**Background**

A system integrator builds screwdriving cells for appliance and meter plants. It buys arms under a yearly framework contract. It needs a six-axis industrial robot arm on a low stand, delivered with an automatic screwdriving head. The control cabinet is bought separately.

**Goals**

- Carry 7 kg, with its centre up to 80 mm beyond the tool flange and 50 mm beside it, at 999 mm reach from the first axis to the wrist centre.
- Carry a further 10 kg of the user's equipment near the elbow.
- Main axes reach at least 220°/s and wrist axes 450°/s.
- The bare arm swings at least 150° each way about its base. With the head on, the wrist still rolls 80° each way.
- Repeat a position within 0.05 mm.
- Drive M3 screws, blown in by a feeder, level and from the side, at 1.3 N m, with torque, angle and depth reported.
- Run two shifts, 4,000 hours a year.

**Constraints**

- 400 arms a year. Works cost up to EUR 22,000 with stand and head.
- Tool flange to ISO 9409-1-40-4-M6. Existing M16 floor anchors on a 360 mm square.
- Supply: 400 V three-phase, 3 kW; air at 6 bar.
- Arm sealed to IP65. Floors are scrubbed wet, so the supply plugs sit at least 150 mm above them.
- At most 240 kg complete, for the plants' lifting gear.
- Safety to ISO 10218-1: brakes on all axes, and mechanical stops on the first three that hold a full-speed overrun. Stop parts may be replaced afterwards.
- The maker has milling, turning, grinding, hobbing, welding, laser cutting, bending and painting. Its suppliers offer forgings, extrusions, mouldings, rubber parts, heat treatment, and sand, gravity and pressure die castings.

---

## What the arm has to hold

The worst static case is the arm stretched level. I estimate 15 kg for the upper arm, 20 for the elbow, 10 for the forearm and 3 for the wrist. With 7 kg at 1.03 m and the user's 10 kg at 0.57 m, axis 2 carries about 35 kg m × 9.81 = 343 N m. Axis 5 carries 7 × 9.81 × 0.187 = 12.8 N m from the load, so I rate the wrist at 13 N m.

## Reach, and where the motors go

Axis 2 stands 150 mm ahead of axis 1. The upper arm is 440 mm, the elbow offset 130 and the forearm 400. With axis 3 at its 37° limit, the wrist centre is 849 mm from axis 2, and 150 + 849 = 999 mm.

| Choice | Taken | Alternative, and why it loses |
|---|---|---|
| Axis 1 drive | Motor at the side, gears, hollow reducer | A coaxial motor fills the centre, so the harness must go round outside through 330° |
| Wrist motors | In the forearm, with belts | At the elbow they would spare axis 2 only 2 × 1.3 kg × 9.81 × 0.24 m = 6 N m, for two more concentric shafts and their gears |
| Axis 6 drive | Forearm motor and mitre gears | A motor behind the reducer needs its power and encoder leads carried across axis 5, which turns 274° |
| Arm links | Cast aluminium | In iron with the same walls they would weigh about 2.6 times as much, which breaks the 240 kg limit |

## Torque, axis by axis

| Axis | Static need, N m | Rated / peak, N m | Motor and total ratio |
|---|---|---|---|
| 1 | none | 380 / 1,100 | 2.4 kW, 79.7 |
| 2 | 343 | 410 / 1,030 | 2.4 kW, 105 |
| 3 | 117 | 167 / 410 | 1.3 kW, 81 |
| 4 | about 14 | 39 / 98 | 600 W, 60 |
| 5 | about 14 | 25 / 56 | 350 W, 60 |
| 6 | 3.4 | 16 / 34 | 350 W, 60 |

The reducers limit axes 2 to 6. On axis 2, for instance, the motor could give 6 × 105 = 630 N m. Axis 1 has no weight to lift. With about 38 kg m² of links and both loads, reaching 220°/s in 0.25 s takes 38 × 3.84 / 0.25 = 584 N m.

## Axis 1: gears round a cable way

The reducer's carrier is bolted to the base, and its case turns with the turret. Gears of 20, 79 and 49 teeth, module 2, bring the drive in from the side. The motor's 18 N m peak puts 18 / 0.020 = 900 N on the teeth, an estimated 610 MPa on the flanks. Quenched and tempered 42CrMo4 bears 750, so the teeth are hobbed after tempering and need no grinding. This serves the cost aim, but leaves play. Two meshes with 0.08 mm each, at 49 mm radius behind 32.54:1, give 0.16 / 49 / 32.54 × 999 = 0.10 mm at full reach.

A tube of 40 mm bore carries seven lines, which fill a third of it. About 1 m of harness lies between the two grips and takes the twist of 165° each way.

## An upper arm with a tunnel

The harness runs inside the arm. Over each hub the tunnel opens in a round mouth, 144 and 108 mm wide, on a 20° slope. The side walls, which take the sideways bending when axis 1 accelerates, so pass the hubs without a notch. I estimate up to 60 MPa there at the drive's peak, which is the alloy's fatigue limit; ordinary cycles give about half. The peak leaves no margin, so the stress has to be worked out before release, and the walls thickened if it is higher.

## Stops that may be spent

On axis 1 a sleeved steel pin meets a lug of the base just past 165°. It bears the drive's peak: 1,100 / 0.165 = 6,700 N, some 37 mm below the root of its 24 mm shank, gives about 180 MPa against a yield of 215. It bends in a full-speed overrun. Axes 2 and 3 have 32 × 34 mm polyurethane buffers that land flat, 1° past the range. An axis 2 overrun is an estimated 300 J and 50 kN. A 16 mm dowel, 20 mm deep in the arm, takes it at 50,000 / (16 × 20) = 156 MPa, with a rib behind. The cast alloy's least yield is 165, so the buffer's force must be measured, and the dowel set deeper if it exceeds 50 kN.

## A wrist without wires

Axis 5's reducer sits in one fork arm, and a trunnion with a ball bearing in the other. Axis 6's cross shaft runs through the trunnion to the mitre gears. No wire crosses axis 5 inside, so the bare flange turns 7.5 times each way. The wrist motors' leads come down through hollow axis 4 into a preformed coil, which bends instead of twisting.

## A head that drives level

When axis 5 is straight, axes 4 and 6 line up and the wrist loses a freedom. A 40° wedge keeps the wrist bent while the screws go in level under a plumb forearm.

A 16 mm cylinder feeds the spindle 50 mm along a rail. At 6 bar it would push 121 N, which at 232 mm below the wrist centre is 28 N m. A regulator at 1.7 bar cuts this to 34 N and 7.9 N m. With the head's weight I estimate 12.7 of the 13 N m. That is too close for an estimate: the head must be weighed, and the regulator set lower if it is heavier. The full 6 bar holds the bit back with 104 N.

## Making 400 sets a year

The hollow links need sand cores, which rule out pressure die casting. Sand patterns also cost less than permanent moulds for this many different links.

| Pieces | Material | Process, and what it asks |
|---|---|---|
| Base | Ductile iron | Sand cast; foot, deck and panel face machined |
| Turret, upper arm, elbow, forearm, wrist body, cap, side covers | A356, supplied in T6 | Sand cast, the hollow links with cores; blended seams, machined seats |
| Gear plate | S235 | Laser-cut from ground plate; bores in one set-up |
| Gears | 42CrMo4 | Turned and hobbed; only the pinion's needle track is hardened |
| Idler shaft, drive tube, cross shaft, tool flange | C45 | Turned; bearing journals ground |
| Stop pin | S235 | Turned |
| Trunnion, pulleys, cable tube, cable sleeve | 6061-T6 | Turned; pulley grooves milled |
| Wedge, gusset, tool plate, stop bar | 6061-T6 | Sawn bar, then drilled; mating faces milled where needed |
| Carriage | 6061-T6 | Milled |
| Cylinder plate, nose bracket | 6061-T6 | Laser-cut |
| Motor plates | 5052-H32 | Laser-cut |
| Box cover and plates | DC01 | Laser-cut; the cover bent |
| Gaskets | NBR | Cut from 1 mm sheet, squeezed to 0.8 |
| Stand | S235 | Sawn tube and laser-cut plate, welded |

Motors, reducers, bearings, belts, mitre gears, spindle, cylinder, rail, valve and connectors are bought. Two motor sizes are each used twice, which serves the cost aim.

## Leads, hoses and plugs

Two different connectors on the base cannot be crossed, and the 165 mm stand keeps them above the wet floor. The trunks cross axes 2 and 3 in free loops and end in a box on the elbow, where each plug fits only its own socket. The head's leads and hoses hang in loops behind the forearm, and a clamp near axis 5 holds them.

## Building and servicing it

1. Weld the stand; fit reducer 1 and the cable tube to the base, and bolt it down.
2. Add gear plate, gears, turret, stop pin and motor 1.
3. Add reducer 2, motor 2 and the upper arm.
4. Build the elbow on a bench and hang it on; add the forearm and its leads.
5. Fit wrist body, reducers, trunnion and flange, then the wrist motors and covers.
6. Bolt the wedge to the flange. Build the head on a bench and fit it to the wedge whole, with four screws and two pins.

Gauge pins and a gauge key set the axes' zeros. The belts are tensioned by shifting their motors.

## Check against the brief

Release waits until the arm has passed the test of repeatability below, with every position approached from one side.

| Target | Verdict |
|---|---|
| 999 mm reach | Met: 999 mm |
| 7 kg, plus 10 kg at the elbow | Within rated torques on estimated masses; to be tested. Four M6 posts take the extra load |
| 220 and 450°/s | Met: 250, 250, 300; 550, 550, 600°/s |
| Base swing 150° | Met: 165° |
| Wrist roll 80° with head | Met: 90°, held only by the controller |
| Repeat within 0.05 mm | To be tested. Approached from both sides it is missed: the gears alone have 0.10 mm of play. So the controller must end every move to a working position from the same side on each axis, which isn't in the model yet and costs some cycle time. The test must show that this holds 0.05 mm |
| M3 screws at 1.3 N m, reported | Spindle rated 1.5 N m, with torque and angle sensors; a cylinder sensor gives depth. Feeding to be tested |
| 4,000 h a year | To be tested |
| EUR 22,000 | Not costed. Sand castings, unground teeth and shared motors serve it |
| Flange and anchors | Met: four M6 on 40 mm, 25 mm recess, 6 mm pin; 18 mm holes on a 360 mm square |
| 400 V, 3 kW, 6 bar | Motors for 400 V, cylinder for 6 bar. 3 kW isn't shown: the arm's motors add up to 7.4 kW, so a cycle's draw has to be worked out and the cabinet must cap it; peak draw to be tested |
| IP65 | To be tested |
| Supply plugs above 150 mm | Met: lowest edge at 178 mm |
| 240 kg | Estimated 215 kg; to be weighed |
| ISO 10218-1 | To be assessed together with the cabinet |
| Brakes | Met: one in the motor of every axis |
| Overrun stops | To be tested at full speed, once it is worked out what axis 1's pin (38 × 4.36² / 2 = 361 J) and axis 3's post can take |

Weak spots that stay open:

- The controller must interlock axes 2 and 3, or the links meet. Reach to the rear is then only about 400 mm; the buyer must be asked if that is enough.
- With the head on, soft limits alone protect its leads, so the cabinet must lock them against change.
- Heavy places in the base and elbow may keep shrinkage voids, so the first castings are sectioned, and feeders added where voids show.

design.py (build123d, millimetres) builds the pieces and their assembly, and ends with product, the parts list, where each made piece names the folder of its shop programs. Its other words: bodies: what moves as one, the first standing still; joins: how the copies of a body hold; joints: a tree, each at 0 in the pose drawn; stops: copies that meet at the end of a range; couples: gears, screws, belts and cables; cables: drawn only; order: each copy with the way it comes from, and how far; show: about six seconds of the product at work; stands: false if it is held, hung or bolted down; mounted: what a wall, door or bench holds; yearly: how many are made in a year; spec: the ratings, loads, sizes and flows of such a product; drives: what moves each axis; tools: tool points with their payload. Part 1 of 5:

FILE: design.py
"""Six-axis industrial arm for 7 kg and 999 mm reach, on a low stand, with a screwdriving head."""

import math
from bisect import bisect
from collections import namedtuple
from dataclasses import dataclass, replace
from functools import cache
from itertools import accumulate

from build123d import *


CUT = Mode.SUBTRACT
X, Y, Z = Vector(1, 0, 0), Vector(0, 1, 0), Vector(0, 0, 1)
PITCH = {3: 0.5, 4: 0.7, 5: 0.8, 6: 1.0, 8: 1.25, 10: 1.5, 12: 1.75, 16: 2.0}
CLEAR = {3: 3.4, 4: 4.5, 5: 5.5, 6: 6.6, 8: 9, 10: 11, 12: 13.5, 16: 17.5}
HEAD = {3: (5.5, 2.5), 4: (7, 3), 5: (8.5, 4), 6: (10, 5), 8: (13, 6), 10: (16, 8), 12: (18, 10), 16: (24, 14)}  # ISO 4762: head, key
WASHER = {5: (5.3, 10, 1), 10: (10.5, 20, 2), 12: (13, 24, 2.5), 16: (17, 30, 3)}  # ISO 7089
BONDED_SEAL, CLINCH = (8.7, 14, 1), (4.2, 0.9, 6.3, 1.5)  # for M8; for M3: shank and body, each d and height
BEARING = {6000: (10, 26, 8), 6003: (17, 35, 10), 6809: (45, 58, 7), 6811: (55, 72, 9)}  # ISO 15
DOWEL = {3: 8, 4: 12, 5: 16, 6: 12, 8: 24, 10: 50, 16: 40}  # ISO 2338: length
DIAMOND_LAND, DIAMOND_RELIEF, DIAMOND_NECK = 0.25, 30, 0.5  # of a diamond pin: the width of its lands as a share of d, the slope of its flanks, and its undercut
DIAMOND_GRIP, DIAMOND_PLAY = 0.01, 0.01  # its shank is m6, and its head g6
KEY = {3: (1.2, 1.4), 4: (1.5, 1.8), 5: (2, 2.3), 6: (2.5, 2.8), 8: (3, 3.3)}  # DIN 6885: a key's height over its shaft, and the hub's keyway
END_WASHER = {4: (4.3, 15, 1.5), 5: (5.3, 20, 2)}  # on the end of a shaft; hardened, as it spans the hub's bore
SERRATED = {3: (3.2, 6, 0.4), 5: (5.3, 10, 0.6)}  # DIN 6798; they bite through paint
SLIP, TIGHT, FLOAT, LEAD_IN, DRILL_POINT = 0.04, 0.05, 0.5, 0.5, 140  # FLOAT: room behind a bearing or shaft that doesn't locate
RING_GRIP, JOURNAL_GRIP = 0.012, 0.008  # interference of a bearing's outer and inner ring: M7 and k5
GASKET, GASKET_GAP, SPOT_FACE = 1, 0.8, 2


def polar(r, angle, about=(0, 0)):
    return about[0] + r * math.cos(math.radians(angle)), about[1] + r * math.sin(math.radians(angle))


def ring(count, pcd, first=None):
    return [polar(pcd / 2, (180 / count if first is None else first) + 360 * k / count) for k in range(count)]


def corners(u, v, about=(0, 0)):
    return [(about[0] + a * u, about[1] + b * v) for a, b in ((1, 1), (-1, 1), (-1, -1), (1, -1))]


def up(z, x=0, y=0):
    """A level face that looks up; its spots are (x, y)."""
    return Plane((x, y, z), X, Z)


def down(z, x=0, y=0):
    """A level face that looks down; its spots are (x, -y)."""
    return Plane((x, y, z), X, -Z)


def near(y, x=0, z=0):
    """A face that looks toward -y; its spots are (x, z)."""
    return Plane((x, y, z), X, -Y)


def far(y, x=0, z=0):
    """A face that looks toward +y; its spots are (x, -z)."""
    return Plane((x, y, z), X, Y)


def rear(x, y=0, z=0):
    """A face that looks toward +x; its spots are (y, z)."""
    return Plane((x, y, z), Y, X)


def front(x, y=0, z=0):
    """A face that looks toward -x; its spots are (-y, z)."""
    return Plane((x, y, z), -Y, -X)


def flipped(spots):
    return [(u, -v) for u, v in spots]


ONE = [(0, 0)]


@dataclass
class Holes:
    """Like holes in a face. kind: plain, tapped or reamed; sink: a counterbore (d, depth); above: metal over the face that it clears."""

    face: Plane
    spots: list
    d: float
    depth: float
    kind: str = "plain"
    blind: bool = False
    sink: tuple = (0, 0)
    above: float = 0
    fine: float = 0
    tip: float = DRILL_POINT

    @property
    def pitch(self):
        return self.fine or PITCH[self.d]

    @property
    def drill_d(self):
        return {"plain": self.d, "tapped": self.kind == "tapped" and round(self.d - self.pitch, 2), "reamed": round(self.d, 1) - (0.2 if self.d < 13 else 0.25)}[self.kind]

    @property
    def drill_depth(self):
        return self.depth + self.blind * {"plain": 0, "tapped": self.kind == "tapped" and 2 * self.pitch, "reamed": 1}[self.kind]

    @property
    def point(self):
        return self.drill_d / 2 / math.tan(math.radians(self.tip / 2))

    def seats(self, lift=0):
        return [self.face.location * Pos(u, v, lift - self.sink[1]) for u, v in self.spots]

    def threads(self):
        at = self.face.from_local_coords
        return [{"male": False, "d": self.d, "pitch": self.pitch, "from": list(at((u, v, 0))), "to": list(at((u, v, -self.depth)))} for u, v in self.spots]


def passing(face, spots, screw_d, depth, **more):
    return Holes(face, spots, CLEAR[screw_d], depth, **more)


def tapped(face, spots, d, depth, blind=True, **more):
    return Holes(face, spots, d, depth, "tapped", blind, **more)


def reamed(face, spots, d, depth, blind=True, **more):
    return Holes(face, spots, d, depth, "reamed", blind, **more)


def plugged(face, spots, depth, **more):
    """Holes for grease plugs; each sealing ring lies on a spot face."""
    return Holes(face, spots, 10, depth, "tapped", sink=(16, SPOT_FACE), fine=1, **more)


Bore = namedtuple("Bore", "face steps")  # steps: (d, depth) from the mouth inward; the mouth has a lead-in
Notch = namedtuple("Notch", "face radius angle depth")  # in a rim of that radius, from a face
NOTCH = (3, 3.5)  # its width, and how far it goes in


def doweled(face, spots, d, **more):
    """Blind holes for half of a dowel."""
    return reamed(face, spots, d, DOWEL[d] / 2 + 1, **more)


def snug(holes, by=0.02):
    """The same holes, reamed under size for a pin that is pressed in."""
    return replace(holes, d=holes.d - by)


# ---------------------------------------------------------------- Axes
STAND_H = 165
SHOULDER_OUT, SHOULDER_UP, ARM_L, ELBOW_OFFSET, FOREARM_L, FLANGE_OUT = 150, 430, 440, 130, 400, 100
SWING, LEAN, WRIST_TILT = 3, 29, 40
FOLD = 180 - LEAN
RANGE_1, RANGE_2, RANGE_3, OVERRUN = (-165, 165), (-65, 150), (37, 165), 1  # the controller's ranges; the buffers meet their stops OVERRUN beyond them


def arm_pose(lean):
    return Pos(-SHOULDER_OUT, 0, SHOULDER_UP) * Rot(0, -lean, 0)


def elbow_pose(fold):
    return Pos(0, 0, ARM_L) * Rot(0, 180 - fold, 0) * Pos(-ELBOW_OFFSET, 0, 0)


TURRET = Pos(0, 0, STAND_H)
BASE = TURRET * Rot(0, 0, -SWING)
ARM = TURRET * arm_pose(LEAN)
ELBOW = ARM * elbow_pose(FOLD)
TOOL = ELBOW * Pos(0, 0, -FOREARM_L)
WRIST = TOOL * Rot(0, WRIST_TILT, 0)

# ---------------------------------------------------------------- Bought drives
# Brushless servo motors; flange face at z = 0, shaft along +z, sockets on +y.
# shoulder: where a pulley stops on the shaft; without one, the motor closes a gear case.
Motor = namedtuple("Motor", "size flat length flange spigot spigot_h pcd screw shaft shaft_l key shoulder")
LARGE = Motor(142, 70, 202, 12, 130, 3.5, 165, 10, 24, 50, 8, 0)
MEDIUM = Motor(108, 60, 180, 10, 95, 3, 130, 8, 19, 40, 6, 0)
SMALL = Motor(70, 46, 104, 8, 60, 2.5, 75, 5, 14, 30, 5, 5)
MINI = Motor(60, 42, 108, 7, 50, 3, 70, 4, 11, 17, 4, 3.5)  # with a short shaft
KEY_FROM, KEY_L, SHAFT_FLAT, SHOULDER_STEP = 9, 22, 0.8, 4
SOCKET_OFF, SOCKET_APART, SOCKET_MOUTH, PLUG_L, PLUG_GRIP = 15, 18, 56, 52, 9
POWER_THREAD, ENCODER_THREAD = 23, 17  # of the sockets of motors 1 to 3; those of motor 4 are both M23, with different inserts and keys
ANGLED_PLUGS, ANGLED_OUTLET = (47, 32), (13, 20, 8)  # those of motor 4: their heights; the outlet's d, length and depth under the top
MINI_OUTLET, MINI_LEADS = (16, 9, 14), up(-12, 0, MINI.size / 2 + 6)  # the wrist motors have two flying leads: their outlet, and where they leave it
MOTOR_VENT = (26, 2, 30)  # the screw plug on one side of a large motor: d, height, distance from the flange's face
ORING_CORD, ORING_GROOVE = 2, (2.8, 1.55)

# Cycloidal reducers; mounting face at z = 0, output toward +z
Cycloid = namedtuple("Cycloid", "flange flange_t spigot back front carrier out bore case_n case_pcd case_screw out_n out_pcd out_first out_screw dowel out_seal ratio")
CYCLOID_1 = Cycloid(222, 22, 182, 6, 62, 170, 70, 80, 8, 204, 8, 9, 130, 10, 10, 8, 110, 32.54)
CYCLOID_2 = Cycloid(190, 24, 160, 30, 35, 140, 46, 38, 16, 175, 8, 8, 104, 22.5, 12, 8, 54, 105)
CYCLOID_3 = Cycloid(145, 20, 124, 27, 28, 105, 38, 32, 16, 135, 6, 6, 76, 0, 10, 8, 54, 81)
SPIGOT_SEAL_AT = -6  # reducers 2 and 3 have their O-ring round the spigot, clear of the bolts

# Strain-wave units with crossed-roller bearings; mounting face at z = 0, output toward +z
Wave = namedtuple("Wave", "flange flange_z spigot spigot_z output out shaft shaft_z shoulder key hollow case_n case_pcd case_screw out_n out_pcd out_first out_screw dowel")
WAVE_4 = Wave(110, (0, 12), 90, (-25, 0), 86, 30, 36, -42, -30, 6, 29, 12, 101, 4, 8, 70, 22.5, 5, 5)
WAVE_5 = Wave(90, (-8, 0), 72, (0, 8), 70, 30, 10, -21, -9, 3, 0, 12, 82, 3, 6, 44, 0, 4, 4)
WAVE_6 = Wave(80, (0, 10), 62, (-21, 0), 64, 24, 10, -48.5, -33, 3, 0, 12, 73, 3, 6, 57, 0, 3, 3)
WAVE_RATIO, WAVE_PILOT = 50, (30, 3)


def output_spots(reducer):
    return ring(reducer.out_n, reducer.out_pcd, reducer.out_first)


def clock_spot(reducer):
    """Between two screws of each output, a dowel clocks the link."""
    return [polar(reducer.out_pcd / 2, reducer.out_first + 180 / reducer.out_n)]


def clock_hole(face, reducer):
    """The link's hole for that dowel."""
    return doweled(face, flipped(clock_spot(reducer)), reducer.dowel)


# ---------------------------------------------------------------- Stand and base
STAND_PLATE, STAND_PLATE_T, STAND_HOLE = 334, 20, 180
COLUMN, COLUMN_WALL, COLUMN_R = 220, 8, 16
STAND_RIB, STAND_RIB_T, WELD_RELIEF = (48, 20), 12, 8  # on each corner of the column: its width at the floor and at the top
FLOOR, FLOOR_T, ANCHOR = 420, 15, (18, 180)
FOOT, FOOT_T, FOOT_CORNER, FOOT_BOLT, DRAFT = 320, 22, 20, 130, 1.5
NECK_TOP, DECK_UNDER, DECK_TOP = 172, 108, 134
BASE_OUTSIDE = [(0, 0), (240, 0), (240, FOOT_T), (172, FOOT_T), (124, 112), (121, NECK_TOP), (98, NECK_TOP), (96, DECK_TOP), (0, DECK_TOP)]
BASE_ROOM = [(0, 0), (142, 0), (142, 42), (108, DECK_UNDER), (0, DECK_UNDER)]
BOX_END, BOX_HALF, BOX_H, BOX_WALL, BOX_BLEND = 325, 94, 116, 15, 8
STOP_LUG = [(-112, 112), (-150, 120), (-188, 130), (-188, 160), (-112, 160)]
STOP_LUG_W, BOLT_RELIEF = 42, 44
SPLIT, PLATE_T = 220, 20  # the joint between gear plate and turret
PLATE_UNDER = SPLIT - PLATE_T
CARRIER_SEAT = PLATE_UNDER - CYCLOID_1.out
TUBE_D, TUBE_BORE, TUBE_SEAT, TUBE_GRIP, TUBE_RIM, TUBE_TOP, TUBE_FLARE = 48, 40, 50, 0.09, (58, 4), 275, 2
RISERS = [(14, -11, 3), (10, -1, 13), (8, 11, 6), (6, 13, -3), (8, -4, -13), (6, 6, -12), (6, 2, 0)]  # d, x and y of the cables and the air hose in the tube
# Their loose turn in the base: x, y, heading
SLACK_LOOP, SLACK_Z = [(50, 0, 0), (98, 48, 90), (52, 97, 170), (-35, 102, 198), (-102, 35, 251), (-95, -48, 297), (-20, -98, 0), (75, -64, 30)], 52
# It ends in a slit collar on two lugs behind the panel, which squeezes the same insert as grips them on the turret
HARNESS_CLAMP_AT, HARNESS_CLAMP_D, HARNESS_CLAMP_T, HARNESS_SLIT = (195, -20, 58), 68, 12, 4
HARNESS_FEET, HARNESS_EAR, HARNESS_LUG = [(-30, -31), (30, -31)], (50, 14), (16, 22)  # the ear: its reach and half height; a lug: width and length
HARNESS_FACE = rear(*HARNESS_CLAMP_AT)
HARNESS_TAPS = tapped(HARNESS_FACE, HARNESS_FEET, 6, 15)
HARNESS_HOLES = passing(HARNESS_FACE.offset(HARNESS_CLAMP_T), HARNESS_FEET, 6, HARNESS_CLAMP_T)
HARNESS_PINCH_AT = HARNESS_CLAMP_AT[0] + HARNESS_CLAMP_T / 2, HARNESS_CLAMP_AT[1] + HARNESS_EAR[0] - 7
HARNESS_PINCH_HOLE = passing(up(HARNESS_CLAMP_AT[2] + HARNESS_EAR[1], *HARNESS_PINCH_AT), ONE, 5, HARNESS_EAR[1])
HARNESS_PINCH_TAP = tapped(down(HARNESS_CLAMP_AT[2] - HARNESS_EAR[1], *HARNESS_PINCH_AT), ONE, 5, HARNESS_EAR[1], blind=False)
FOOT_DOWELS = [(-151, 0), (0, 151)]
ANCHOR_HOLES = Holes(up(FLOOR_T - STAND_H), corners(ANCHOR[1], ANCHOR[1]), ANCHOR[0], FLOOR_T)
STAND_TAPS = tapped(up(0), corners(FOOT_BOLT, FOOT_BOLT), 16, STAND_PLATE_T, blind=False)
STAND_DOWELS = reamed(up(0), FOOT_DOWELS, 8, STAND_PLATE_T, blind=False)
FOOT_HOLES = passing(up(FOOT_T), STAND_TAPS.spots, 16, FOOT_T)
BASE_DOWELS = reamed(down(0), flipped(FOOT_DOWELS), 8, 12)
LEDGE_R, LEDGE_H, BOTTOM_D, BOTTOM_T, BOTTOM_RECESS = 126, 24, 282, 2, 7.5  # a cover closes the base from below
BOTTOM_BORE = Bore(down(0), [(BOTTOM_D + 2, BOTTOM_RECESS)])
BOTTOM_TAPS = tapped(down(BOTTOM_RECESS), ring(8, LEDGE_R + BOTTOM_D / 2), 4, 9)
BOTTOM_HOLES = passing(down(BOTTOM_RECESS - GASKET_GAP - BOTTOM_T), BOTTOM_TAPS.spots, 4, BOTTOM_T)
CARRIER_HOLES = passing(down(DECK_UNDER), output_spots(CYCLOID_1), 10, CARRIER_SEAT - DECK_UNDER, sink=(20, SPOT_FACE))
CARRIER_BORE = Bore(up(DECK_TOP), [(CYCLOID_1.carrier, DECK_TOP - CARRIER_SEAT), (TUBE_SEAT, DECK_TOP - DECK_UNDER)])
CARRIER_DOWEL = clock_hole(up(CARRIER_SEAT), CYCLOID_1)
# Old grease leaves under reducer 1, by a well in the deck and a drilling from a pad on the far side
OUTLET_PAD, OUTLET_Z, OUTLET_WELL_AT, OUTLET_RECESS = (26, 126, 100, 134), 120.5, 49, (106, 2)  # the pad: width, y at the outlet, z from and to
OUTLET_FACE = far(OUTLET_PAD[1], 0, OUTLET_Z)
OUTLET_1 = plugged(OUTLET_FACE, ONE, 13, blind=True, above=1)
OUTLET_WAY = Holes(OUTLET_FACE, ONE, OUTLET_1.drill_d, OUTLET_PAD[1] - OUTLET_WELL_AT + 6, blind=True, tip=118)
OUTLET_WELL = Holes(up(CARRIER_SEAT), [(0, OUTLET_WELL_AT)], 8, CARRIER_SEAT - OUTLET_Z + 3, blind=True)
# Mastering: on axes 1, 2, 3 and 5 a gauge pin goes through a reamed hole of one link into that of the next, on 4 and 6 a gauge key into two notches; axis 3 stands at 90, the others at 0.
GAUGE_1_AT = [(190, -22)]
BASE_GAUGE = reamed(up(BOX_H), GAUGE_1_AT, 8, 8)
PANEL, PANEL_T, PANEL_X = (180, 112), 4, BOX_END + GASKET_GAP
PANEL_FACE = rear(PANEL_X + PANEL_T, 0, BOX_H / 2)
PANEL_SPOTS = [*corners(84, 50), (0, 50), (0, -50)]
PANEL_HOLES = passing(PANEL_FACE, PANEL_SPOTS, 5, PANEL_T)
PANEL_TAPS = tapped(rear(BOX_END, 0, BOX_H / 2), PANEL_SPOTS, 5, 12)
# Screw-locked heavy-duty connectors, sizes 16B and 10B; at: y and z on the panel
Multipole = namedtuple("Multipole", "length columns rows pin lead at")
POWER, SIGNAL = Multipole(93, 10, 4, 2.5, 20, (-18, 23)), Multipole(73, 7, 6, 1.6, 14, (-32, -23))
MULTIPOLE_W, MULTIPOLE_FLANGE, MULTIPOLE_H, MULTIPOLE_IN, MULTIPOLE_WINDOW = 43.5, (20, 5), 28, 18, (7, 35)  # flange and window: their length over and under the housing's, and thickness or width
HOOD_H, HOOD_EAR, HOOD_GLAND = 46, 8, 22
MULTIPOLE_TAPS = [tapped(PANEL_FACE, corners(c.length / 2 + 5, 16, c.at), 4, PANEL_T, blind=False) for c in (POWER, SIGNAL)]
AIR_INLET_AT, AIR_INLET_D, AIR_INLET_IN = (27, -26), 14, 16
EARTH_LUG = (277, 298, -62, 28, 8)  # x from and to, y, z, half its width
EARTH_TAP = tapped(rear(*EARTH_LUG[1:4]), ONE, 5, 12, sink=(24, 1))  # spot-faced, and bare
EARTH_STUD, EARTH_STUD_AT = (5, 12, 6.5, 0.8), (23, -3)  # the panel's: d, length, flange, its height
BOARD, BOARD_T, BOARD_AT, STANDOFF = (40, 68), 1.6, (57, 0), (5, 10, 6.5, 0.8)  # the standoff: d, length, flange, its height
BOARD_HOLES = corners(16, 29)
HOLDER_AT, HOLDER_PEGS = (2.5, -26), [(-6, 2.75), (6, 49.25)]  # the cell's holder: its plus pin, and its pegs from there
HEADERS, HEADER_H = [(-13, 14.5), (-15, -20)], 7  # JST XH, by their first pins: four ways to the cabinet, and two to the encoders' battery line

# ---------------------------------------------------------------- Turret and the gears of axis 1
# The teeth are cut in steel that is already hardened and tempered, so nothing distorts them; the motor's peak presses the flanks with 610 of the 750 MPa that they bear.
MODULE, CENTRE_Z, IDLER_Z, PINION_Z, BACKLASH = 2, 49, 79, 20, 0.04
GEAR_FROM, GEAR_W = 226, 20
IDLER_ANGLE, PINION_ANGLE = -51, -5
IDLER_AT = polar(MODULE * (CENTRE_Z + IDLER_Z) / 2, IDLER_ANGLE)
PINION_AT = polar(MODULE * (IDLER_Z + PINION_Z) / 2, PINION_ANGLE, IDLER_AT)
IDLER_TURN = IDLER_ANGLE + 180 + 180 / IDLER_Z
PINION_TURN = PINION_ANGLE + 180 + 180 / PINION_Z + (IDLER_TURN - PINION_ANGLE) * -IDLER_Z / PINION_Z
STOP_PIN_AT = (165, 0)
GEAR_CASE = [(0, 0, 150), (*IDLER_AT, 122), (*PINION_AT, 46), (*STOP_PIN_AT, 36)]
GEAR_ROOM = [(0, 0, 114), (*IDLER_AT, 88), (*PINION_AT, 30)]
CEILING, CASE_TOP = 254, 280
CEILING_BLEND, RIB_BLEND, PAD_BLEND, NECK_BLEND, BOSS_ROUND, CROWN_ROUND = 4, 6, 5, 3, 12, 10
CASE_CROWN = [(264, 0), (272, 9), (CASE_TOP, 33)]  # height, inset
WEB = {228: [(-132, 20, 14), (-88, -24, 57), (-52, -74, 54), (-4, -82, 12), (-46, 21, 12)],
       284: [(-176, 20, 14), (-146, -12, 42), (-88, -30, 42), (-38, -48, 12), (-48, 21, 12)],
       345: [(-217, 20, 14), (-206, -3, 22), (-125, -5, 22), (-54, -13, 12), (-54, 21, 12)],
       405: [(-243, 19, 14), (-238, -2, 15), (-150, -3, 16), (-62, -5, 12), (-62, 20, 12)]}
WEB_POCKET = {280: [(-168, 40, 6), (-146, -12, 28), (-88, -30, 28), (-52, -30, 6), (-52, 40, 6)],
              326: [(-192, 40, 6), (-182, 0, 16), (-112, -8, 16), (-62, -10, 6), (-62, 40, 6)]}
WEB_COVES = [(-152, 300, 20), (-74, 300, 20), (-64, 320, 6), (-184, 320, 6)]  # the pocket's corners from the far side, where the web carries the side load of axis 1
MOTOR_FACE_2, CASE_FACE = -30, 35  # y of the faces for motor 2 and for reducers 2 and 3
BOSS = [(0, -21), (92, -21), (105, -10), (110, 6), (110, CASE_FACE), (0, CASE_FACE)]
PAD_2, PAD_CORNER = 160, 24
RIB_FROM, RIB_ANGLE, RIB_T = (-100, -8), -21, 16
RIB_TOP = [(0, 524), (110, 474), (222, 336)]
EYE_LUG = [(-200, 512, 6), (-84, 490, 6), (-86, 526, 10), (-146, 551, 14), (-178, 551, 14)]
EYE_LUG_Y, EYE = (8, 32), (-168, 550)
ZERO_PAD = (-118, -2, 548, 38, 30, 40)  # x, y, top, length, width, height
PLUG_BOSS, PLUG_BOSS_TOP = [(-180, -15, 14), (-148, -22, 6)], 524
# The stops of axis 2 are cut off square to the buffers
STOP_Y, STOP_ROUND, STOP_POST, STOP_PAD = (39, 75), 3, [(4, 270), (84, 270), (36, 420), (4, 420)], [(-138, 226), (-116, 226), (-108, 260), (-100, CASE_TOP), (-172, CASE_TOP), (-172, 255)]
MOTOR_FACE_1, PAD_1, PAD_1_UNDER, PAD_1_NECK = 343, 146, 314, (266, 88)
PAD_1_FUNNEL = [(0, 280), (26, 280), (56, 322), (58, MOTOR_FACE_1), (0, MOTOR_FACE_1)]
INLET_BOSS, INLET_Y = [(190, 329, 12), (190, 314, 12)], (-186, -150)  # on the side of the pad
RIB_WINDOW = (120, 322, 44)  # along the rib, height, d
SEAL, SEAL_GRIP = (TUBE_D, 62, 8), (0.6, 0.25)  # DIN 3760, and the interference of lip and rim
TUBE_SEAL_BOSS, TUBE_SEAL_BORE, TUBE_SEAL_L = (76, 289), 52, 12  # d and top; the insert that grips the cables turns with the turret
RIM_SPOTS, WEB_SPOT = [*(polar(137, a) for a in (20, 62, 104, 150, 218)), *(polar(109, a, IDLER_AT) for a in (218, 260, 303))], polar(137, 200)
RIM_DOWELS = [polar(109, 271, IDLER_AT), polar(137, 84)]
# The stop pin of axis 1 stands in a bore of the gear plate, and bears the drive's peak. It is mild steel with a round root, so at full speed it bends without breaking, and is replaced
STOP_SPIGOT, STOP_COLLAR, STOP_SHANK, STOP_SLEEVE, STOP_ROOT = (30, PLATE_T - 1), (44, 6), (24, 52), (38, 45, 0.6), 5  # each d and length; the sleeve's grip; the root's radius
RIM_HOLES = passing(up(CASE_TOP), RIM_SPOTS, 8, CASE_TOP - SPLIT, sink=(15, 24), above=8)
WEB_HOLE = passing(up(CASE_TOP), [WEB_SPOT], 8, CASE_TOP - SPLIT, sink=(18, 24), above=48)  # its recess is cored
STOP_PIN_HOLE = passing(up(CASE_TOP), [STOP_PIN_AT], 10, CASE_TOP - SPLIT, sink=(18, 24), above=1)
GAUGE_1_WAY = Holes(up(CASE_TOP), GAUGE_1_AT, 10, CASE_TOP - SPLIT)
RIM_PINS = reamed(down(SPLIT), flipped(RIM_DOWELS), 8, CASE_TOP - SPLIT - 4, blind=False)
RIM_TAPS = tapped(up(SPLIT), [*RIM_SPOTS, WEB_SPOT], 8, PLATE_T, blind=False)
PLATE_PINS = reamed(up(SPLIT), RIM_DOWELS, 8, PLATE_T, blind=False)
PLATE_GAUGE = reamed(up(SPLIT), GAUGE_1_AT, 8, PLATE_T, blind=False)
STOP_BORE = Bore(up(SPLIT, *STOP_PIN_AT), [(STOP_SPIGOT[0], PLATE_T)])
INDEX_HOLE = reamed(up(SPLIT), [polar(139, 211)], 10, PLATE_T, blind=False)  # for the pin under the rim that shows how axis 1 stands
STOP_TAP = tapped(up(STOP_SPIGOT[1]), ONE, 10, 20)
CASE_1_HOLES = passing(up(SPLIT), flipped(ring(CYCLOID_1.case_n, CYCLOID_1.case_pcd)), 8, PLATE_T, sink=(15, 9))
CASE_1_BORE = Bore(up(SPLIT), [(CYCLOID_1.spigot + 0.1, PLATE_T)])
IDLER_RELIEF = (29, 12)
IDLER_LOW_BORE = Bore(up(SPLIT, *IDLER_AT), [BEARING[6003][1:], IDLER_RELIEF])
IDLER_HIGH_BORE = Bore(down(CEILING, *IDLER_AT), [(BEARING[6003][1], BEARING[6003][2] + FLOAT), IDLER_RELIEF])
NEEDLE_BEARING, CUP_GRIP = (20, 26, 12), 0.03  # HK 2012, under the pinion's teeth, and the interference of its drawn cup
NEEDLE_BORE = Bore(up(SPLIT, *PINION_AT), [(NEEDLE_BEARING[1] - CUP_GRIP, NEEDLE_BEARING[2]), (NEEDLE_BEARING[0] + 2, NEEDLE_BEARING[2] + 2)])
SEAL_FROM = BEARING[6811][2] + FLOAT  # above the centre gear's bearing
SEAL_BORE = Bore(down(CEILING), [(BEARING[6811][1], SEAL_FROM), (SEAL[1], SEAL_FROM + SEAL[2]), (TUBE_SEAL_BORE, TUBE_SEAL_BOSS[1] - CEILING)])
MOTOR_1_PLAY = 0.2  # round its spigot: the pinion's needle bearing centres the motor before the screws are tightened
MOTOR_1_BORE = Bore(up(MOTOR_FACE_1, *PINION_AT), [(LARGE.spigot + MOTOR_1_PLAY, 5), (50, MOTOR_FACE_1 - CEILING)])
MOTOR_1_TAPS = tapped(MOTOR_1_BORE.face, ring(4, LARGE.pcd), 10, 18)
SHOULDER = (-SHOULDER_OUT, SHOULDER_UP)
CASE_2_BORE = Bore(far(CASE_FACE, *SHOULDER), [(CYCLOID_2.spigot, CYCLOID_2.back + 3), (LARGE.spigot, CASE_FACE - MOTOR_FACE_2)])
CASE_2_TAPS = tapped(CASE_2_BORE.face, ring(CYCLOID_2.case_n, CYCLOID_2.case_pcd), 8, 18)
MOTOR_2_TAPS = tapped(near(MOTOR_FACE_2, *SHOULDER), ring(4, LARGE.pcd), 10, 18)
EYE_HOLE = Holes(far(EYE_LUG_Y[1]), flipped([EYE]), 14, EYE_LUG_Y[1] - EYE_LUG_Y[0])
ZERO_HOLE = Holes(up(ZERO_PAD[2]), [(-116, -6)], 6, 10, blind=True)
GAUGE_2_AT = polar(103, -45)  # from axis 2
TURRET_GAUGE = reamed(CASE_2_BORE.face, flipped([GAUGE_2_AT]), 6, 8)
GREASE_2 = plugged(up(PLUG_BOSS_TOP), [PLUG_BOSS[0][:2]], 44, above=8)
GREASE_1 = plugged(near(INLET_Y[0]), [INLET_BOSS[0][:2]], 26)
TURRET_CLAMP = tapped(front(STOP_POST[0][0], sum(STOP_Y) / 2, 354), ONE, 6, 15)
SLEEVE_TOP, SLEEVE_BORE, SLEEVE_PCD = 230, 52, 69  # the hollow input of reducer 1
CENTRE_HUB, CENTRE_BORE = 58, 50
CENTRE_GEAR_HOLES = passing(up(GEAR_W), ring(6, SLEEVE_PCD), 5, GEAR_W, sink=(10, 5.5))
IDLER_BORE = 21
PINION_L, PINION_SLEEVE, PINION_NECK, PINION_FACE, PINION_GAP, PINION_SINK = 112, (40, 48), 32, 24, 7, (14, 20)
PINION_RELIEF = (31.5, 7)  # at the bottom of its bore, where the keyway's tool and the grinding wheel run out: d and width
PINION_END = MOTOR_FACE_1 - PINION_GAP - SPLIT + NEEDLE_BEARING[2]

# ---------------------------------------------------------------- Upper arm
# Rows: along the arm, front, back, inner and outer side, fullness, widest line.
ARM_ROWS = [(-95, -95, 95, 84, 150, 4, 104), (10, -95, 95, 84, 152, 4, 104), (100, -94, 86, 84, 162, 4, 104), (220, -77, 70, 84, 160, 4, 104),
            (340, -66, 64, 82, 152, 4, 104), (435, -68, 68, 80, 144, 4, 104), (508, -68, 68, 80, 144, 4, 104)]
ARM_WALL, SCOOP_Y, ARM_BLEND = 8, 116, 8
# Over each hub the cable tunnel opens in a round mouth on a slope, so that the side walls, which carry the side load of axis 1, pass the hub without a notch.
# Each: the hub's place, the way to the arm's middle, how far beyond the hub the slope starts, and the mouth's d
SCOOPS, SCOOP_SLOPE, SCOOP_HALF, SCOOP_H = [(0, 1, 95, 144), (ARM_L, -1, 54, 108)], 20, 120, 60
OUT_2, OUT_3, PILOT_DEPTH, HUB_T = CASE_FACE + CYCLOID_2.out, CASE_FACE + CYCLOID_3.out, 4, 25
HUB_2_D, HUB_3_D, HUB_RECESS = 164, 122, (50, 11)
ARM_BLOCK = {94: [(-34, 290, 8), (-40, 176, 8), (58, 170, 8), (12, 290, 8)], 42: [(-22, 272, 6), (-28, 178, 6), (46, 174, 6), (2, 268, 6)]}
ARM_BLOCK_ROOM = {97: [(-26, 280, 4), (-32, 186, 4), (46, 181, 4), (6, 280, 4)], 51: [(-17, 266, 3), (-22, 186, 3), (34, 182, 3), (-2, 262, 3)]}
ARM_RIDGE = {46: [(-21, 268, 4), (-27, 182, 4), (4, 180, 4), (-3, 266, 4)], 36: [(-17, 262, 3), (-22, 188, 3), (-4, 186, 3), (-7, 261, 3)]}
STOP_BAR, STOP_BAR_AT, STOP_BAR_Y = (104, 30, 30), (8, 144), 72
BUFFER = (32, 34)
STOP_BAR_SPOTS = [(STOP_BAR_AT[0] + u, STOP_BAR_AT[1]) for u in (-20, 20)]
STOP_BAR_TAPS = tapped(near(STOP_BAR_Y), STOP_BAR_SPOTS, 8, 18.5)
STOP_BAR_HOLES = passing(near(STOP_BAR_Y - STOP_BAR[1]), STOP_BAR_SPOTS, 8, STOP_BAR[1], sink=(15, 6))
# An overrun of axis 2 at full speed, 300 J, crushes a buffer by 60 % at 50 kN, and it is replaced. A dowel takes that force from the bar
# into a pad of the arm at 160 MPa, and a rib behind the pad passes it to both walls; each screw then holds 11 kN at most
SHEAR_DOWEL, STOP_BAR_RIB = 16, (24, 106)  # the rib: its thickness, and the y of its edge
STOP_BAR_DOWELS = doweled(near(STOP_BAR_Y), [STOP_BAR_AT], SHEAR_DOWEL), doweled(far(STOP_BAR_Y), flipped([STOP_BAR_AT]), SHEAR_DOWEL, tip=118)  # in the arm, and in the bar
BUFFER_Y = STOP_BAR_Y - STOP_BAR[1] / 2
# The buffers of axis 3 sit on a post, and meet two lugs of the elbow. A rib behind the post passes their force to both walls
POST_3_OFF, POST_3_T, POST_3_W, POST_3_Y, POST_3_RIB = 95, 24, 36, (40, 90), (40, 100)  # the rib: its thickness, and the y of its edge
POST_3_TAPS = [tapped(side(way * POST_3_T / 2, BUFFER_Y, ARM_L - POST_3_OFF), ONE, 8, POST_3_T, blind=False) for side, way in ((front, -1), (rear, 1))]
POST_3_GAUGE = reamed(near(POST_3_Y[0]), [(0, ARM_L - POST_3_OFF)], 6, 8)
GAUGE_EAR, GAUGE_EAR_Y = [(*GAUGE_2_AT, 10), (*polar(66, -45), 22)], (80, 102)
ARM_GAUGE = reamed(near(GAUGE_EAR_Y[0]), [GAUGE_2_AT], 6, GAUGE_EAR_Y[1] - GAUGE_EAR_Y[0], blind=False)
BUFFER_TAPS = [tapped(side(STOP_BAR_AT[0] + way * STOP_BAR[0] / 2, BUFFER_Y, STOP_BAR_AT[1]), ONE, 8, 13) for side, way in ((front, -1), (rear, 1))]
HUB_2_BORE = Bore(near(OUT_2 - PILOT_DEPTH), [(CYCLOID_2.carrier, PILOT_DEPTH)])
HUB_3_BORE = Bore(near(OUT_3 - PILOT_DEPTH, 0, ARM_L), [(CYCLOID_3.carrier, PILOT_DEPTH)])
HUB_2_HOLES = passing(far(OUT_2 + HUB_T), output_spots(CYCLOID_2), 12, HUB_T)
HUB_3_HOLES = passing(far(OUT_3 + HUB_T, 0, ARM_L), output_spots(CYCLOID_3), 10, HUB_T)
HUB_DOWELS = [clock_hole(near(OUT_2), CYCLOID_2), clock_hole(near(OUT_3, 0, ARM_L), CYCLOID_3)]
ARM_EARTH_TAP = tapped(HUB_3_HOLES.face, [(0, CYCLOID_3.out_pcd / 2)], 5, 11)  # in the machined seat
HUB_CLAMPS = [tapped(h.face, ONE, 6, 11) for h in (HUB_2_HOLES, HUB_3_HOLES)]
HUB_OUTLETS = [plugged(h.face, [(0, 18.5)], PILOT_DEPTH + HUB_T - HUB_RECESS[1]) for h in (HUB_2_HOLES, HUB_3_HOLES)]  # for old grease
CLAMP, CLAMP_HIGH, CLAMP_WAYS = (54, 20, 36), 26, {0: -13, 1: 11, 6: 21}  # the ways: a riser's number, and its place

# ---------------------------------------------------------------- Elbow; origin on axis 4, level with axis 3
BARREL_END, WAVE_4_SEAT = -89, -70
BELT_CASE_Z, BELT_FLOOR = (60, 110), 70
BARREL = [(0, BARREL_END), (62, BARREL_END), (62, -50), (52, -36), (52, BELT_CASE_Z[0] + 2), (0, BELT_CASE_Z[0] + 2)]
BARREL_ROOM = (84, -44, 54)  # d, from, to
BELT_CASE = [(-56, 14, 12), (-30, -126, 12), (82, -126, 12), (96, -98, 12), (66, 22, 12), (30, 58, 12), (-40, 58, 12)]
BELT_WALL, CAP_BOSS_D = 6, 11.5
BARREL_BLEND, BELT_CASE_BLEND, SMALL_BLEND = 8, 5, 2.5
CAP_SPOTS = [(-60, 14), (-32, -129), (28, -130.5), (84, -129), (99, -97), (69, 24), (31, 62), (-42, 61)]
MOTOR_FACE_3, BOSS_3_D = -20, 160
MOTOR_4_AT, MOTOR_FACE_4 = (20, -98), 58
BOX_FRONT, BOX_BACK, BOX_SIDE, BOX_ROOM_Z, BOX_Z, BOX_BACK_T = -117, -34, 70, (-9, 55), (-32, 92), 10
POST, POST_OUT, POST_Y, POST_Z = (30, 22), -121, 60, (-25, 85)
SHELF_FLARE, BOX_POCKET, BOX_POCKET_Z = -60, (38, 88, 6, (-90, 0)), (-23, 83)
BOX_HATCH = 76  # over this width the pocket is open to the front, under the cover, for the fingers
JUNCTION, JUNCTION_X, JUNCTION_Z = (38, 36, 60), -62, 23
# The lugs that stop axis 3, drawn as the arm's post sees them, and the ear for the gauge pin
LUG_3, LUG_3_FOOT = [(50, -109, 4), (74, -86, 4), (75, -55, 4), (54, -80, 8)], [(50, -109, 5), (74, -86, 5), (78, -10, 4), (0, -72, 4)]
LUG_3_Y, LUG_3_BLEND = (2, 33, POST_Y + POST[0] / 2), 8
LUG_3_FACES = [(Plane(elbow_pose(fold).inverse() * near(LUG_3_Y[0], 0, ARM_L).location), way) for fold, way in ((RANGE_3[0] - OVERRUN, 1), (RANGE_3[1] + OVERRUN, -1))]
LUG_3_HOLES = [passing(face, [(way * 30, -87)], 6, LUG_3_Y[1] - LUG_3_Y[0]) for face, way in LUG_3_FACES]  # for the screws of the mill's fixture
ELBOW_EAR, ELBOW_EAR_Y = [(ELBOW_OFFSET + POST_3_OFF, 0, 10), (ELBOW_OFFSET + 56, 0, 22)], (12, 32)
ELBOW_GAUGE = reamed(far(ELBOW_EAR_Y[1]), [ELBOW_EAR[0][:2]], 6, ELBOW_EAR_Y[1] - ELBOW_EAR_Y[0], blind=False)
BARREL_NOTCH = Notch(down(BARREL_END), BARREL[1][0], 90, 8)
WAVE_4_BORE = Bore(down(BARREL_END), [(WAVE_4.flange + 1, WAVE_4_SEAT - BARREL_END), (WAVE_4.spigot, WAVE_4_SEAT - BARREL_END - WAVE_4.spigot_z[0] + 1)])
WAVE_4_TAPS = tapped(down(WAVE_4_SEAT), ring(WAVE_4.case_n, WAVE_4.case_pcd), 4, 10)
TOP_BEARING_BORE = Bore(down(BARREL_ROOM[2]), [(BEARING[6809][1], BEARING[6809][2] + FLOAT), (52, BELT_FLOOR - BARREL_ROOM[2])])  # the outer ring slides in it
MOTOR_4_HOLES = Holes(up(BELT_FLOOR, *MOTOR_4_AT), ring(4, SMALL.pcd), 6.6, BELT_FLOOR - MOTOR_FACE_4)  # wide, to tension the belt
CASE_3_BORE = Bore(far(CASE_FACE, ELBOW_OFFSET), [(CYCLOID_3.spigot, CYCLOID_3.back + 3), (MEDIUM.spigot, CASE_FACE - MOTOR_FACE_3)])
CASE_3_TAPS = tapped(CASE_3_BORE.face, ring(CYCLOID_3.case_n, CYCLOID_3.case_pcd), 6, 17)
MOTOR_3_TAPS = tapped(near(MOTOR_FACE_3, ELBOW_OFFSET), ring(4, MEDIUM.pcd), 8, 17)
GREASE_3 = plugged(rear(ELBOW_OFFSET + BOSS_3_D / 2 + 3, -3), ONE, 38)
CAP_TAPS = tapped(up(BELT_CASE_Z[1]), CAP_SPOTS, 5, 13)
POST_TAPS = tapped(front(POST_OUT), [(y, z) for y in (-POST_Y, POST_Y) for z in POST_Z], 6, 12)
SIDE_PLATE, SIDE_PLATE_AT, BOX_SHEET = (82, 72), (-76, 23), 2
SIDE_BACK_SPOTS, SIDE_FRONT_SPOTS = [(-39.5, -2), (-39.5, 48)], [(-108, -2), (-108, 48)]
SIDE_TAPS = [tapped(near(-BOX_SIDE), SIDE_BACK_SPOTS, 3, 8), tapped(far(BOX_SIDE), flipped(SIDE_BACK_SPOTS), 3, 8)]
SIDE_HOLES = [passing(near(-BOX_SIDE - BOX_SHEET), SIDE_BACK_SPOTS + SIDE_FRONT_SPOTS, 3, BOX_SHEET), passing(far(BOX_SIDE + BOX_SHEET), flipped(SIDE_BACK_SPOTS + SIDE_FRONT_SPOTS), 3, BOX_SHEET)]
COVER_TAB, COVER_BEND = 16, 1.5
CLINCH_HOLES = [Holes(near(-BOX_SIDE), SIDE_FRONT_SPOTS, CLINCH[0], BOX_SHEET), Holes(far(BOX_SIDE), flipped(SIDE_FRONT_SPOTS), CLINCH[0], BOX_SHEET)]
VALVE, VALVE_Y, VALVE_Z, VALVE_PORTS, VALVE_FITTING, VALVE_COIL_Z = (10, 28, 56), -24, 23, (2, 25, 13), (9, 10), 44  # ports: rod end, cap end, supply
REGULATOR, REGULATOR_BONNET, REGULATOR_STEM = (10, 30), (17, 32), (5, 4)  # in the cap end's port: d and length; place and height; thread and length
STUD, STUD_SPOTS = (3, 15, 4.5, 0.8), [(VALVE_Y - 6, -1), (VALVE_Y + 6, 19)]  # d, length, flange, its height
TOOL_SOCKETS = [(-80, 38, 28), (-83, 4, 20)]  # x, z, thread
# A split entry frame holds trunks, leads and hoses; their plugs pass through the window behind it
ENTRY, ENTRY_AT, ENTRY_WINDOW = (54, 64, 16), (-76, 23), (36, 44, 6)
# x, z and d of the two trunks, the hoses to the cylinder's rod end and cap end, the spindle's lead, the supply hose and the sensor's lead
ENTRY_WAYS = [(-80, 37, 14), (-78, 22, 10), (-90, 9, 4), (-90, 26, 6), (-80, 11, 7), (-90, 17, 6), (-85, 4, 3)]
ENTRY_HOLES = passing(far(BOX_SIDE + BOX_SHEET + ENTRY[2], *ENTRY_AT), corners(22, 27), 3, ENTRY[2])
ENTRY_CLINCH_HOLES = Holes(far(BOX_SIDE + BOX_SHEET, *ENTRY_AT), ENTRY_HOLES.spots, CLINCH[0], BOX_SHEET)
# Sealed latching plugs; contacts for 630 V lie 4.2 apart. Each enters only its own socket: those of one size differ in code,
# which is the quarter of the socket where a blade stands
Plug = namedtuple("Plug", "size columns rows pitch rating")
TRUNK_POWER, TRUNK_SIGNAL = Plug((32, 19), 7, 4, 4.2, "630 V 9 A"), Plug((32, 10), 12, 3, 2.5, "60 V 3 A")
LEAD_POWER, LEAD_SIGNAL = Plug((15, 11), 3, 2, 4.2, "630 V 9 A"), Plug((12, 8), 4, 2, 2.5, "60 V 3 A")
LEAD_48V, LEAD_24V = Plug((15, 9), 4, 2, 3, "250 V 5 A"), Plug((10, 8), 3, 2, 2.5, "60 V 3 A")
LEAD_PLUG_L, LEAD_PLUG_IN, LEAD_BARB, LEAD_CORNER, LEAD_BLADE, CODES = 14, 6, 0.4, 1.5, 0.6, corners(1, 1)
JUNCTION_SIDE, JUNCTION_TOP = JUNCTION[1] / 2, JUNCTION_Z + JUNCTION[2] / 2
Port = namedtuple("Port", "plug code face")

JUNCTION_PORTS = {
    "Trunk power plug": Port(TRUNK_POWER, 1, far(JUNCTION_SIDE, -81, 42)), "Trunk signal plug": Port(TRUNK_SIGNAL, 1, far(JUNCTION_SIDE, -81, 25)),
    "Power lead plug 3": Port(LEAD_POWER, 0, far(JUNCTION_SIDE, -71, 12)), "Signal lead plug 3": Port(LEAD_SIGNAL, 0, far(JUNCTION_SIDE, -71, -1)),
    "Power lead plug 4": Port(LEAD_POWER, 1, near(-JUNCTION_SIDE, -71, 28)), "Signal lead plug 4": Port(LEAD_SIGNAL, 1, near(-JUNCTION_SIDE, -71, 15)),
    **{f"{kind} lead plug {axis}": Port(plug, axis - 3, up(JUNCTION_TOP, x, y).rotated((0, 0, angle)))
       for axis, y in ((5, 6), (6, -12)) for kind, plug, x, angle in (("Power", LEAD_POWER, -92, 0), ("Signal", LEAD_SIGNAL, -76.5, 90))},
    "Spindle lead plug": Port(LEAD_48V, 0, far(JUNCTION_SIDE, -91, 12)), "Sensor lead plug": Port(LEAD_24V, 0, far(JUNCTION_SIDE, -91, -1)),
    "Tool signal plug": Port(LEAD_24V, 1, near(-JUNCTION_SIDE, -84, 43)), "Tool supply plug": Port(LEAD_24V, 2, near(-JUNCTION_SIDE, -84, 2)),
    "Valve lead plug": Port(LEAD_24V, 3, near(-JUNCTION_SIDE, -91, 28))}
LEAD_D, LEAD_OFF, WRIST_LEAD_D, WRIST_LEAD_OFF = 6.5, 4, 5, 2.75  # the leads of motors 3 and 4 and of the wrist's, and how far each lies from the middle of its pair
Grommet = namedtuple("Grommet", "seat lead ways")
GROMMET, WRIST_GROMMET = Grommet(20, LEAD_D, [(0, -LEAD_OFF), (0, LEAD_OFF)]), Grommet(25, WRIST_LEAD_D, corners(5, 5))
GROMMET_GRIP, GROMMET_L, GROMMET_RIM = 1.6, 7, (5, 2)  # the rim: its size over the seat, and its height
GROMMET_BACK_HOLES = Holes(rear(BOX_BACK), [(-57, 22), (57, 12)], GROMMET.seat, BOX_BACK_T)
GROMMET_TOP_HOLE = Holes(up(BOX_Z[1]), [(-85, -3)], WRIST_GROMMET.seat, BOX_Z[1] - BOX_POCKET_Z[1])
JUNCTION_TAPS = tapped(front(JUNCTION_X, 0, JUNCTION_Z), [(0, -16), (0, 16)], 4, 9)
CAP_UNDER, CAP_LIP, CAP_RIM, CAP_TOP, CAP_WALL = BELT_CASE_Z[1] + GASKET_GAP, 5, 11.5, 137, 7
DISC_AT, DISC, DISC_SPIGOT = (6, -42), (112, 4), (90, 3)
CAP_CROWN = [(*polar(50, a, DISC_AT), 12) for a in (172, 224, 276, 328, 19, 70, 121)]
CAP_HOLES = passing(up(CAP_TOP), CAP_SPOTS, 5, CAP_TOP - CAP_UNDER, sink=(11, 21))
CAP_BORE = Bore(up(CAP_TOP, *DISC_AT), [(DISC_SPIGOT[0], CAP_WALL)])
DISC_TAPS = tapped(CAP_BORE.face, ring(4, 101), 4, CAP_WALL, blind=False)
DISC_HOLES = passing(up(DISC[1]), DISC_TAPS.spots, 4, DISC[1])
DISC_GROMMET = Holes(up(DISC[1]), [(-5, 28)], WRIST_GROMMET.seat, DISC[1] + DISC_SPIGOT[1])

# Belts and pulleys, HTD 5M, 9 wide
BELT_PITCH, BELT_W, BELT_BACK, PITCH_LINE = 5, 9, 1.6, 0.57
GROOVE_DEPTH, GROOVE_R, GROOVE_FLARE, GROOVE_TIP = 2.2, 1.6, 6, 0.5  # ISO 13050
# A pulley is keyed, and drawn against its shaft's shoulder by a screw in the shaft's end; the largest is screwed to the end of its tube.
# A motor's pulley has its rim outward and the driven one inward, so that the belt runs between the two. seat, recess: d and depth, in the hub's end and in the other.
Pulley = namedtuple("Pulley", "teeth bore key hub hub_l rim_out seat recess")
PULLEY_FACE, PULLEY_RIM = 11, (4, 1.5)
PULLEY_20, PULLEY_24 = Pulley(20, MINI.shaft, MINI.key, 19, 4.5, True, None, (17, 3)), Pulley(24, WAVE_5.shaft, WAVE_5.key, 14, 1.5, False, None, (17, 1.5))
PULLEY_30, PULLEY_36 = Pulley(30, SMALL.shaft, SMALL.key, 24, 14.5, True, None, (22, 1.5)), Pulley(36, 30, 0, 50, 6, False, (BEARING[6809][0], 3), None)
BELT_4_FROM, WRIST_BELT_FROM = 78.5, 71
DRIVE_TUBE_SEAT, DRIVE_TUBE_PCD = 16, 37.5
WRIST_SLEEVE, SLEEVE_SEAT = (25, 21, 96), 24  # d, bore, top

# ---------------------------------------------------------------- Forearm, in the frame of the elbow
COLLAR_TOP, COLLAR_FLOOR, SHELL_TOP, FORK_ROOT = -91, -112, -153, -304
ROOM_TOP = SHELL_TOP - 9
COLLAR = [(0, COLLAR_TOP), (59, COLLAR_TOP), (59, -143), (62, -148), (62, SHELL_TOP - 1), (56, SHELL_TOP - 7), (0, SHELL_TOP - 7)]
COLLAR_FLUTES = (8, 120, 11, -146, -120)  # count, circle, d, from, to
SHELL_HALF, FORK_HALF, ROOM_HALF, WEB_HALF, SHELL_DRAFT = 62, 50, 41, (53, 47), 1
SIDE_TOP, SIDE_BELLY, SIDE_END = (36, 17), (65, -320, 600), (-413, 63)  # corner centre and radius; half depth, where, radius; the end's centre and radius
MOTOR_5_Z, MOTOR_6_Z, MOTOR_WINDOW, OUTLET_NOTCH = -267.5, -205, (63, 64), 22
MOTOR_PLATE, MOTOR_PLATE_T, PLATE_SLOT = (86, 72, 64, 30), 4, 2  # width, length, waist, its length
PLATE_SPOTS = corners(38, 26)
WAVE_5_SEAT, TRUNNION_D = 58, 60
OUT_4 = WAVE_4_SEAT - WAVE_4.out
COLLAR_BORE = Bore(up(COLLAR_TOP), [(WAVE_4.output, COLLAR_TOP - OUT_4), (SLEEVE_SEAT, COLLAR_TOP - COLLAR_FLOOR)])
COLLAR_HOLES = passing(down(COLLAR_FLOOR), output_spots(WAVE_4), 5, OUT_4 - COLLAR_FLOOR)
COLLAR_DOWEL = clock_hole(up(OUT_4), WAVE_4)
COLLAR_NOTCH = Notch(up(COLLAR_TOP), COLLAR[1][0], -BARREL_NOTCH.angle, 8)
WAVE_5_BORE = Bore(far(SHELL_HALF, 0, -FOREARM_L), [(WAVE_5.flange + 1, SHELL_HALF - WAVE_5_SEAT), (WAVE_5.spigot, SHELL_HALF - FORK_HALF)])
WAVE_5_TAPS = tapped(far(WAVE_5_SEAT, 0, -FOREARM_L), ring(WAVE_5.case_n, WAVE_5.case_pcd), 3, WAVE_5_SEAT - FORK_HALF, blind=False)
TRUNNION_BORE = Bore(near(-SHELL_HALF, 0, -FOREARM_L), [(TRUNNION_D, SHELL_HALF - FORK_HALF)])
TRUNNION_TAPS = tapped(TRUNNION_BORE.face, ring(4, 70), 4, SHELL_HALF - FORK_HALF, blind=False)
GAUGE_5_AT, GAUGE_PLUG = [(45, 0)], (4.8, 8, 7, 1.5)  # under the cover; its plug: free d, length, head, its height
FORK_GAUGE = reamed(TRUNNION_BORE.face, GAUGE_5_AT, 4, SHELL_HALF - FORK_HALF, blind=False)
PLATE_FACES = far(SHELL_HALF, 0, MOTOR_5_Z), near(-SHELL_HALF, 0, MOTOR_6_Z)
PLATE_TAPS = [tapped(face, PLATE_SPOTS, 4, 8) for face in PLATE_FACES]
# Under each side cover a motor's two leads plug into a twin socket, whose own leads come out of the forearm by a window
TWIN, TWIN_NECK, TWIN_FOOT, TWIN_AXIS = (24, 16, 20), (11, 7), 4, 12  # width, length, height; the neck's width, and where it starts
TWIN_FACES = [Plane(face.location * Pos(x, -53)) for face, x in zip(PLATE_FACES, (26, -35))]
TWIN_PORTS = [Port(plug, 0, Plane((x, 0, TWIN_AXIS), Z, Y)) for plug, x in ((LEAD_POWER, 6), (LEAD_SIGNAL, -7))]
TWIN_HOLES = passing(up(TWIN_FOOT), [(-8.5, -12), (8.5, -12)], 3, TWIN_FOOT)
TWIN_TAPS = [tapped(face, TWIN_HOLES.spots, 3, 8) for face in TWIN_FACES]
LEAD_WINDOW, LEAD_WINDOWS = (18, 14, 4), [far(SHELL_HALF, 24, -170), near(-SHELL_HALF, -35, -291)]
# Inside, a clip on the ceiling holds each pair at the end of its coil
LEAD_CLIP, LEAD_CLIP_OFF, LEAD_CLIP_TURNS = (21, 9, 9), 9, (180, 50)  # the pair lies so far from the screw, in these directions
LEAD_CLIP_TAPS = tapped(down(ROOM_TOP), flipped([(32, 39), (-32, 39)]), 4, 9)
COVER_SPOTS = [(-48, -210), (48, -210), (-56, -333), (56, -333), (0, -467)]
SHELL_TAPS = [tapped(far(SHELL_HALF), flipped(COVER_SPOTS), 4, 8), tapped(near(-SHELL_HALF), COVER_SPOTS, 4, 8)]
COVER_FACE = SHELL_HALF + GASKET_GAP
COVER_OUTSIDE = [(COVER_FACE, 0), (75, 2), (85, 8), (90.5, 22)]  # y, inset
COVER_INSIDE = [(COVER_FACE - 1, 3.9), (74, 6), (82.5, 11.5), (86.5, 24)]
COVER_BOSS_D = 14
COVER_HOLES = passing(far(90), flipped(COVER_SPOTS), 4, 90 - COVER_FACE, sink=(8, 18))
# While the head is on, two longer screws of the far cover hold a bracket on spacers, and a clamp on it holds the head's leads and hoses, close to axis 5
LEAD_BRACKET_SPOTS, LEAD_BRACKET, BRACKET_SPACER = COVER_SPOTS[3:], (20, 4), (4.3, 7, 20)  # width and thickness; bore, d and length
LEAD_BRACKET_Y = COVER_HOLES.face.origin.Y - COVER_HOLES.sink[1] + BRACKET_SPACER[2] + LEAD_BRACKET[1]
LEAD_BRACKET_AT = [sum(pair) / 2 for pair in zip(*LEAD_BRACKET_SPOTS)]
LEAD_BRACKET_HOLES = passing(up(0), [(x - LEAD_BRACKET_AT[0], LEAD_BRACKET_AT[1] - z) for x, z in LEAD_BRACKET_SPOTS], 4, LEAD_BRACKET[1])
HOSE_CLAMP, HOSE_CLAMP_WAYS = (60, 20, 20), {4: -17, 3: -11, 6: -4, 7: 5, 8: 15}  # the ways: d, and place
HOSE_CLAMP_HOLES = passing(up(HOSE_CLAMP[2]), ring(2, 50, 0), 5, HOSE_CLAMP[2])
HOSE_CLAMP_TAPS = tapped(up(0), HOSE_CLAMP_HOLES.spots, 5, LEAD_BRACKET[1], blind=False)
ROOT_SPOTS, ROOT_PLATE, ROOT_BOSS, ROOT_LEDGE = corners(41, 40), (92, 98, 3), (11, 15), (43, 4)  # the ledge: y of its edge, height
ROOT_TAPS = tapped(down(FORK_ROOT), ROOT_SPOTS, 4, 9)
ROOT_HOLES = passing(down(FORK_ROOT - GASKET_GAP - ROOT_PLATE[2]), ROOT_SPOTS, 4, ROOT_PLATE[2])

# ---------------------------------------------------------------- Wrist; origin where axes 4, 5 and 6 meet, flange toward -z
WRIST_D, WRIST_HALF, NOSE_D, NOSE_END, WRIST_WALL, WRIST_BLEND = 100, 48, 92, 62, 6, 8
OUT_5 = WAVE_5_SEAT - WAVE_5.out
WRIST_OUT_BORE = Bore(far(WRIST_HALF), [(WAVE_5.output, WRIST_HALF - OUT_5)])
WRIST_ROOM_BORE = Bore(near(-WRIST_HALF), [(BEARING[6809][1], BEARING[6809][2] + FLOAT), (54, WRIST_HALF + OUT_5 - WRIST_WALL)])
NOSE_BORE = Bore(down(-NOSE_END), [(WAVE_6.spigot, 1 - WAVE_6.spigot_z[0]), (36, NOSE_END - 16)])
WRIST_HOLES = passing(near(OUT_5 - WRIST_WALL), output_spots(WAVE_5), 4, WRIST_WALL)
WRIST_DOWEL = reamed(far(OUT_5), flipped(clock_spot(WAVE_5)), WAVE_5.dowel, WRIST_WALL, blind=False)
WRIST_GAUGE = reamed(WRIST_ROOM_BORE.face, GAUGE_5_AT, FORK_GAUGE.d, 6)
NOSE_NOTCH = Notch(NOSE_BORE.face, NOSE_D / 2, -90, 6)
# The mitre gears run in grease, shut in by sealed bearings; inlet and outlet
WRIST_PLUGS, WRIST_PLUG_BOSS = [(-20, 10), (12, 70)], (22, WRIST_D / 2 + 3)  # y and angle; d, and height over the axis
WRIST_GREASE = [plugged(Plane((x, y, z), (z, 0, -x), (x, 0, z)), ONE, 27) for y, angle in WRIST_PLUGS for x, z in [polar(WRIST_PLUG_BOSS[1], angle)]]
NOSE_TAPS = tapped(NOSE_BORE.face, ring(WAVE_6.case_n, WAVE_6.case_pcd), 3, 8)
MITRE_Z, MITRE_MODULE, MITRE_FACE, MITRE_TOE, MITRE_BACK, MITRE_HUB = 20, 1.5, 6, 13, 28, 22  # keyed, and drawn against a spacer by a screw in the shaft's end
MITRE_SPACER = (10.1, 14, 1)  # ground to set the mesh
TRUNNION_RIM, TRUNNION_END = (80, 5), SHELL_HALF - MITRE_BACK - MITRE_SPACER[2]
END_PLAY = 0.1  # of the cross shaft, whose two bearings stop against the trunnion's shoulders, one each way
TRUNNION_HOLES = passing(down(-TRUNNION_RIM[1]), TRUNNION_TAPS.spots, 4, TRUNNION_RIM[1])
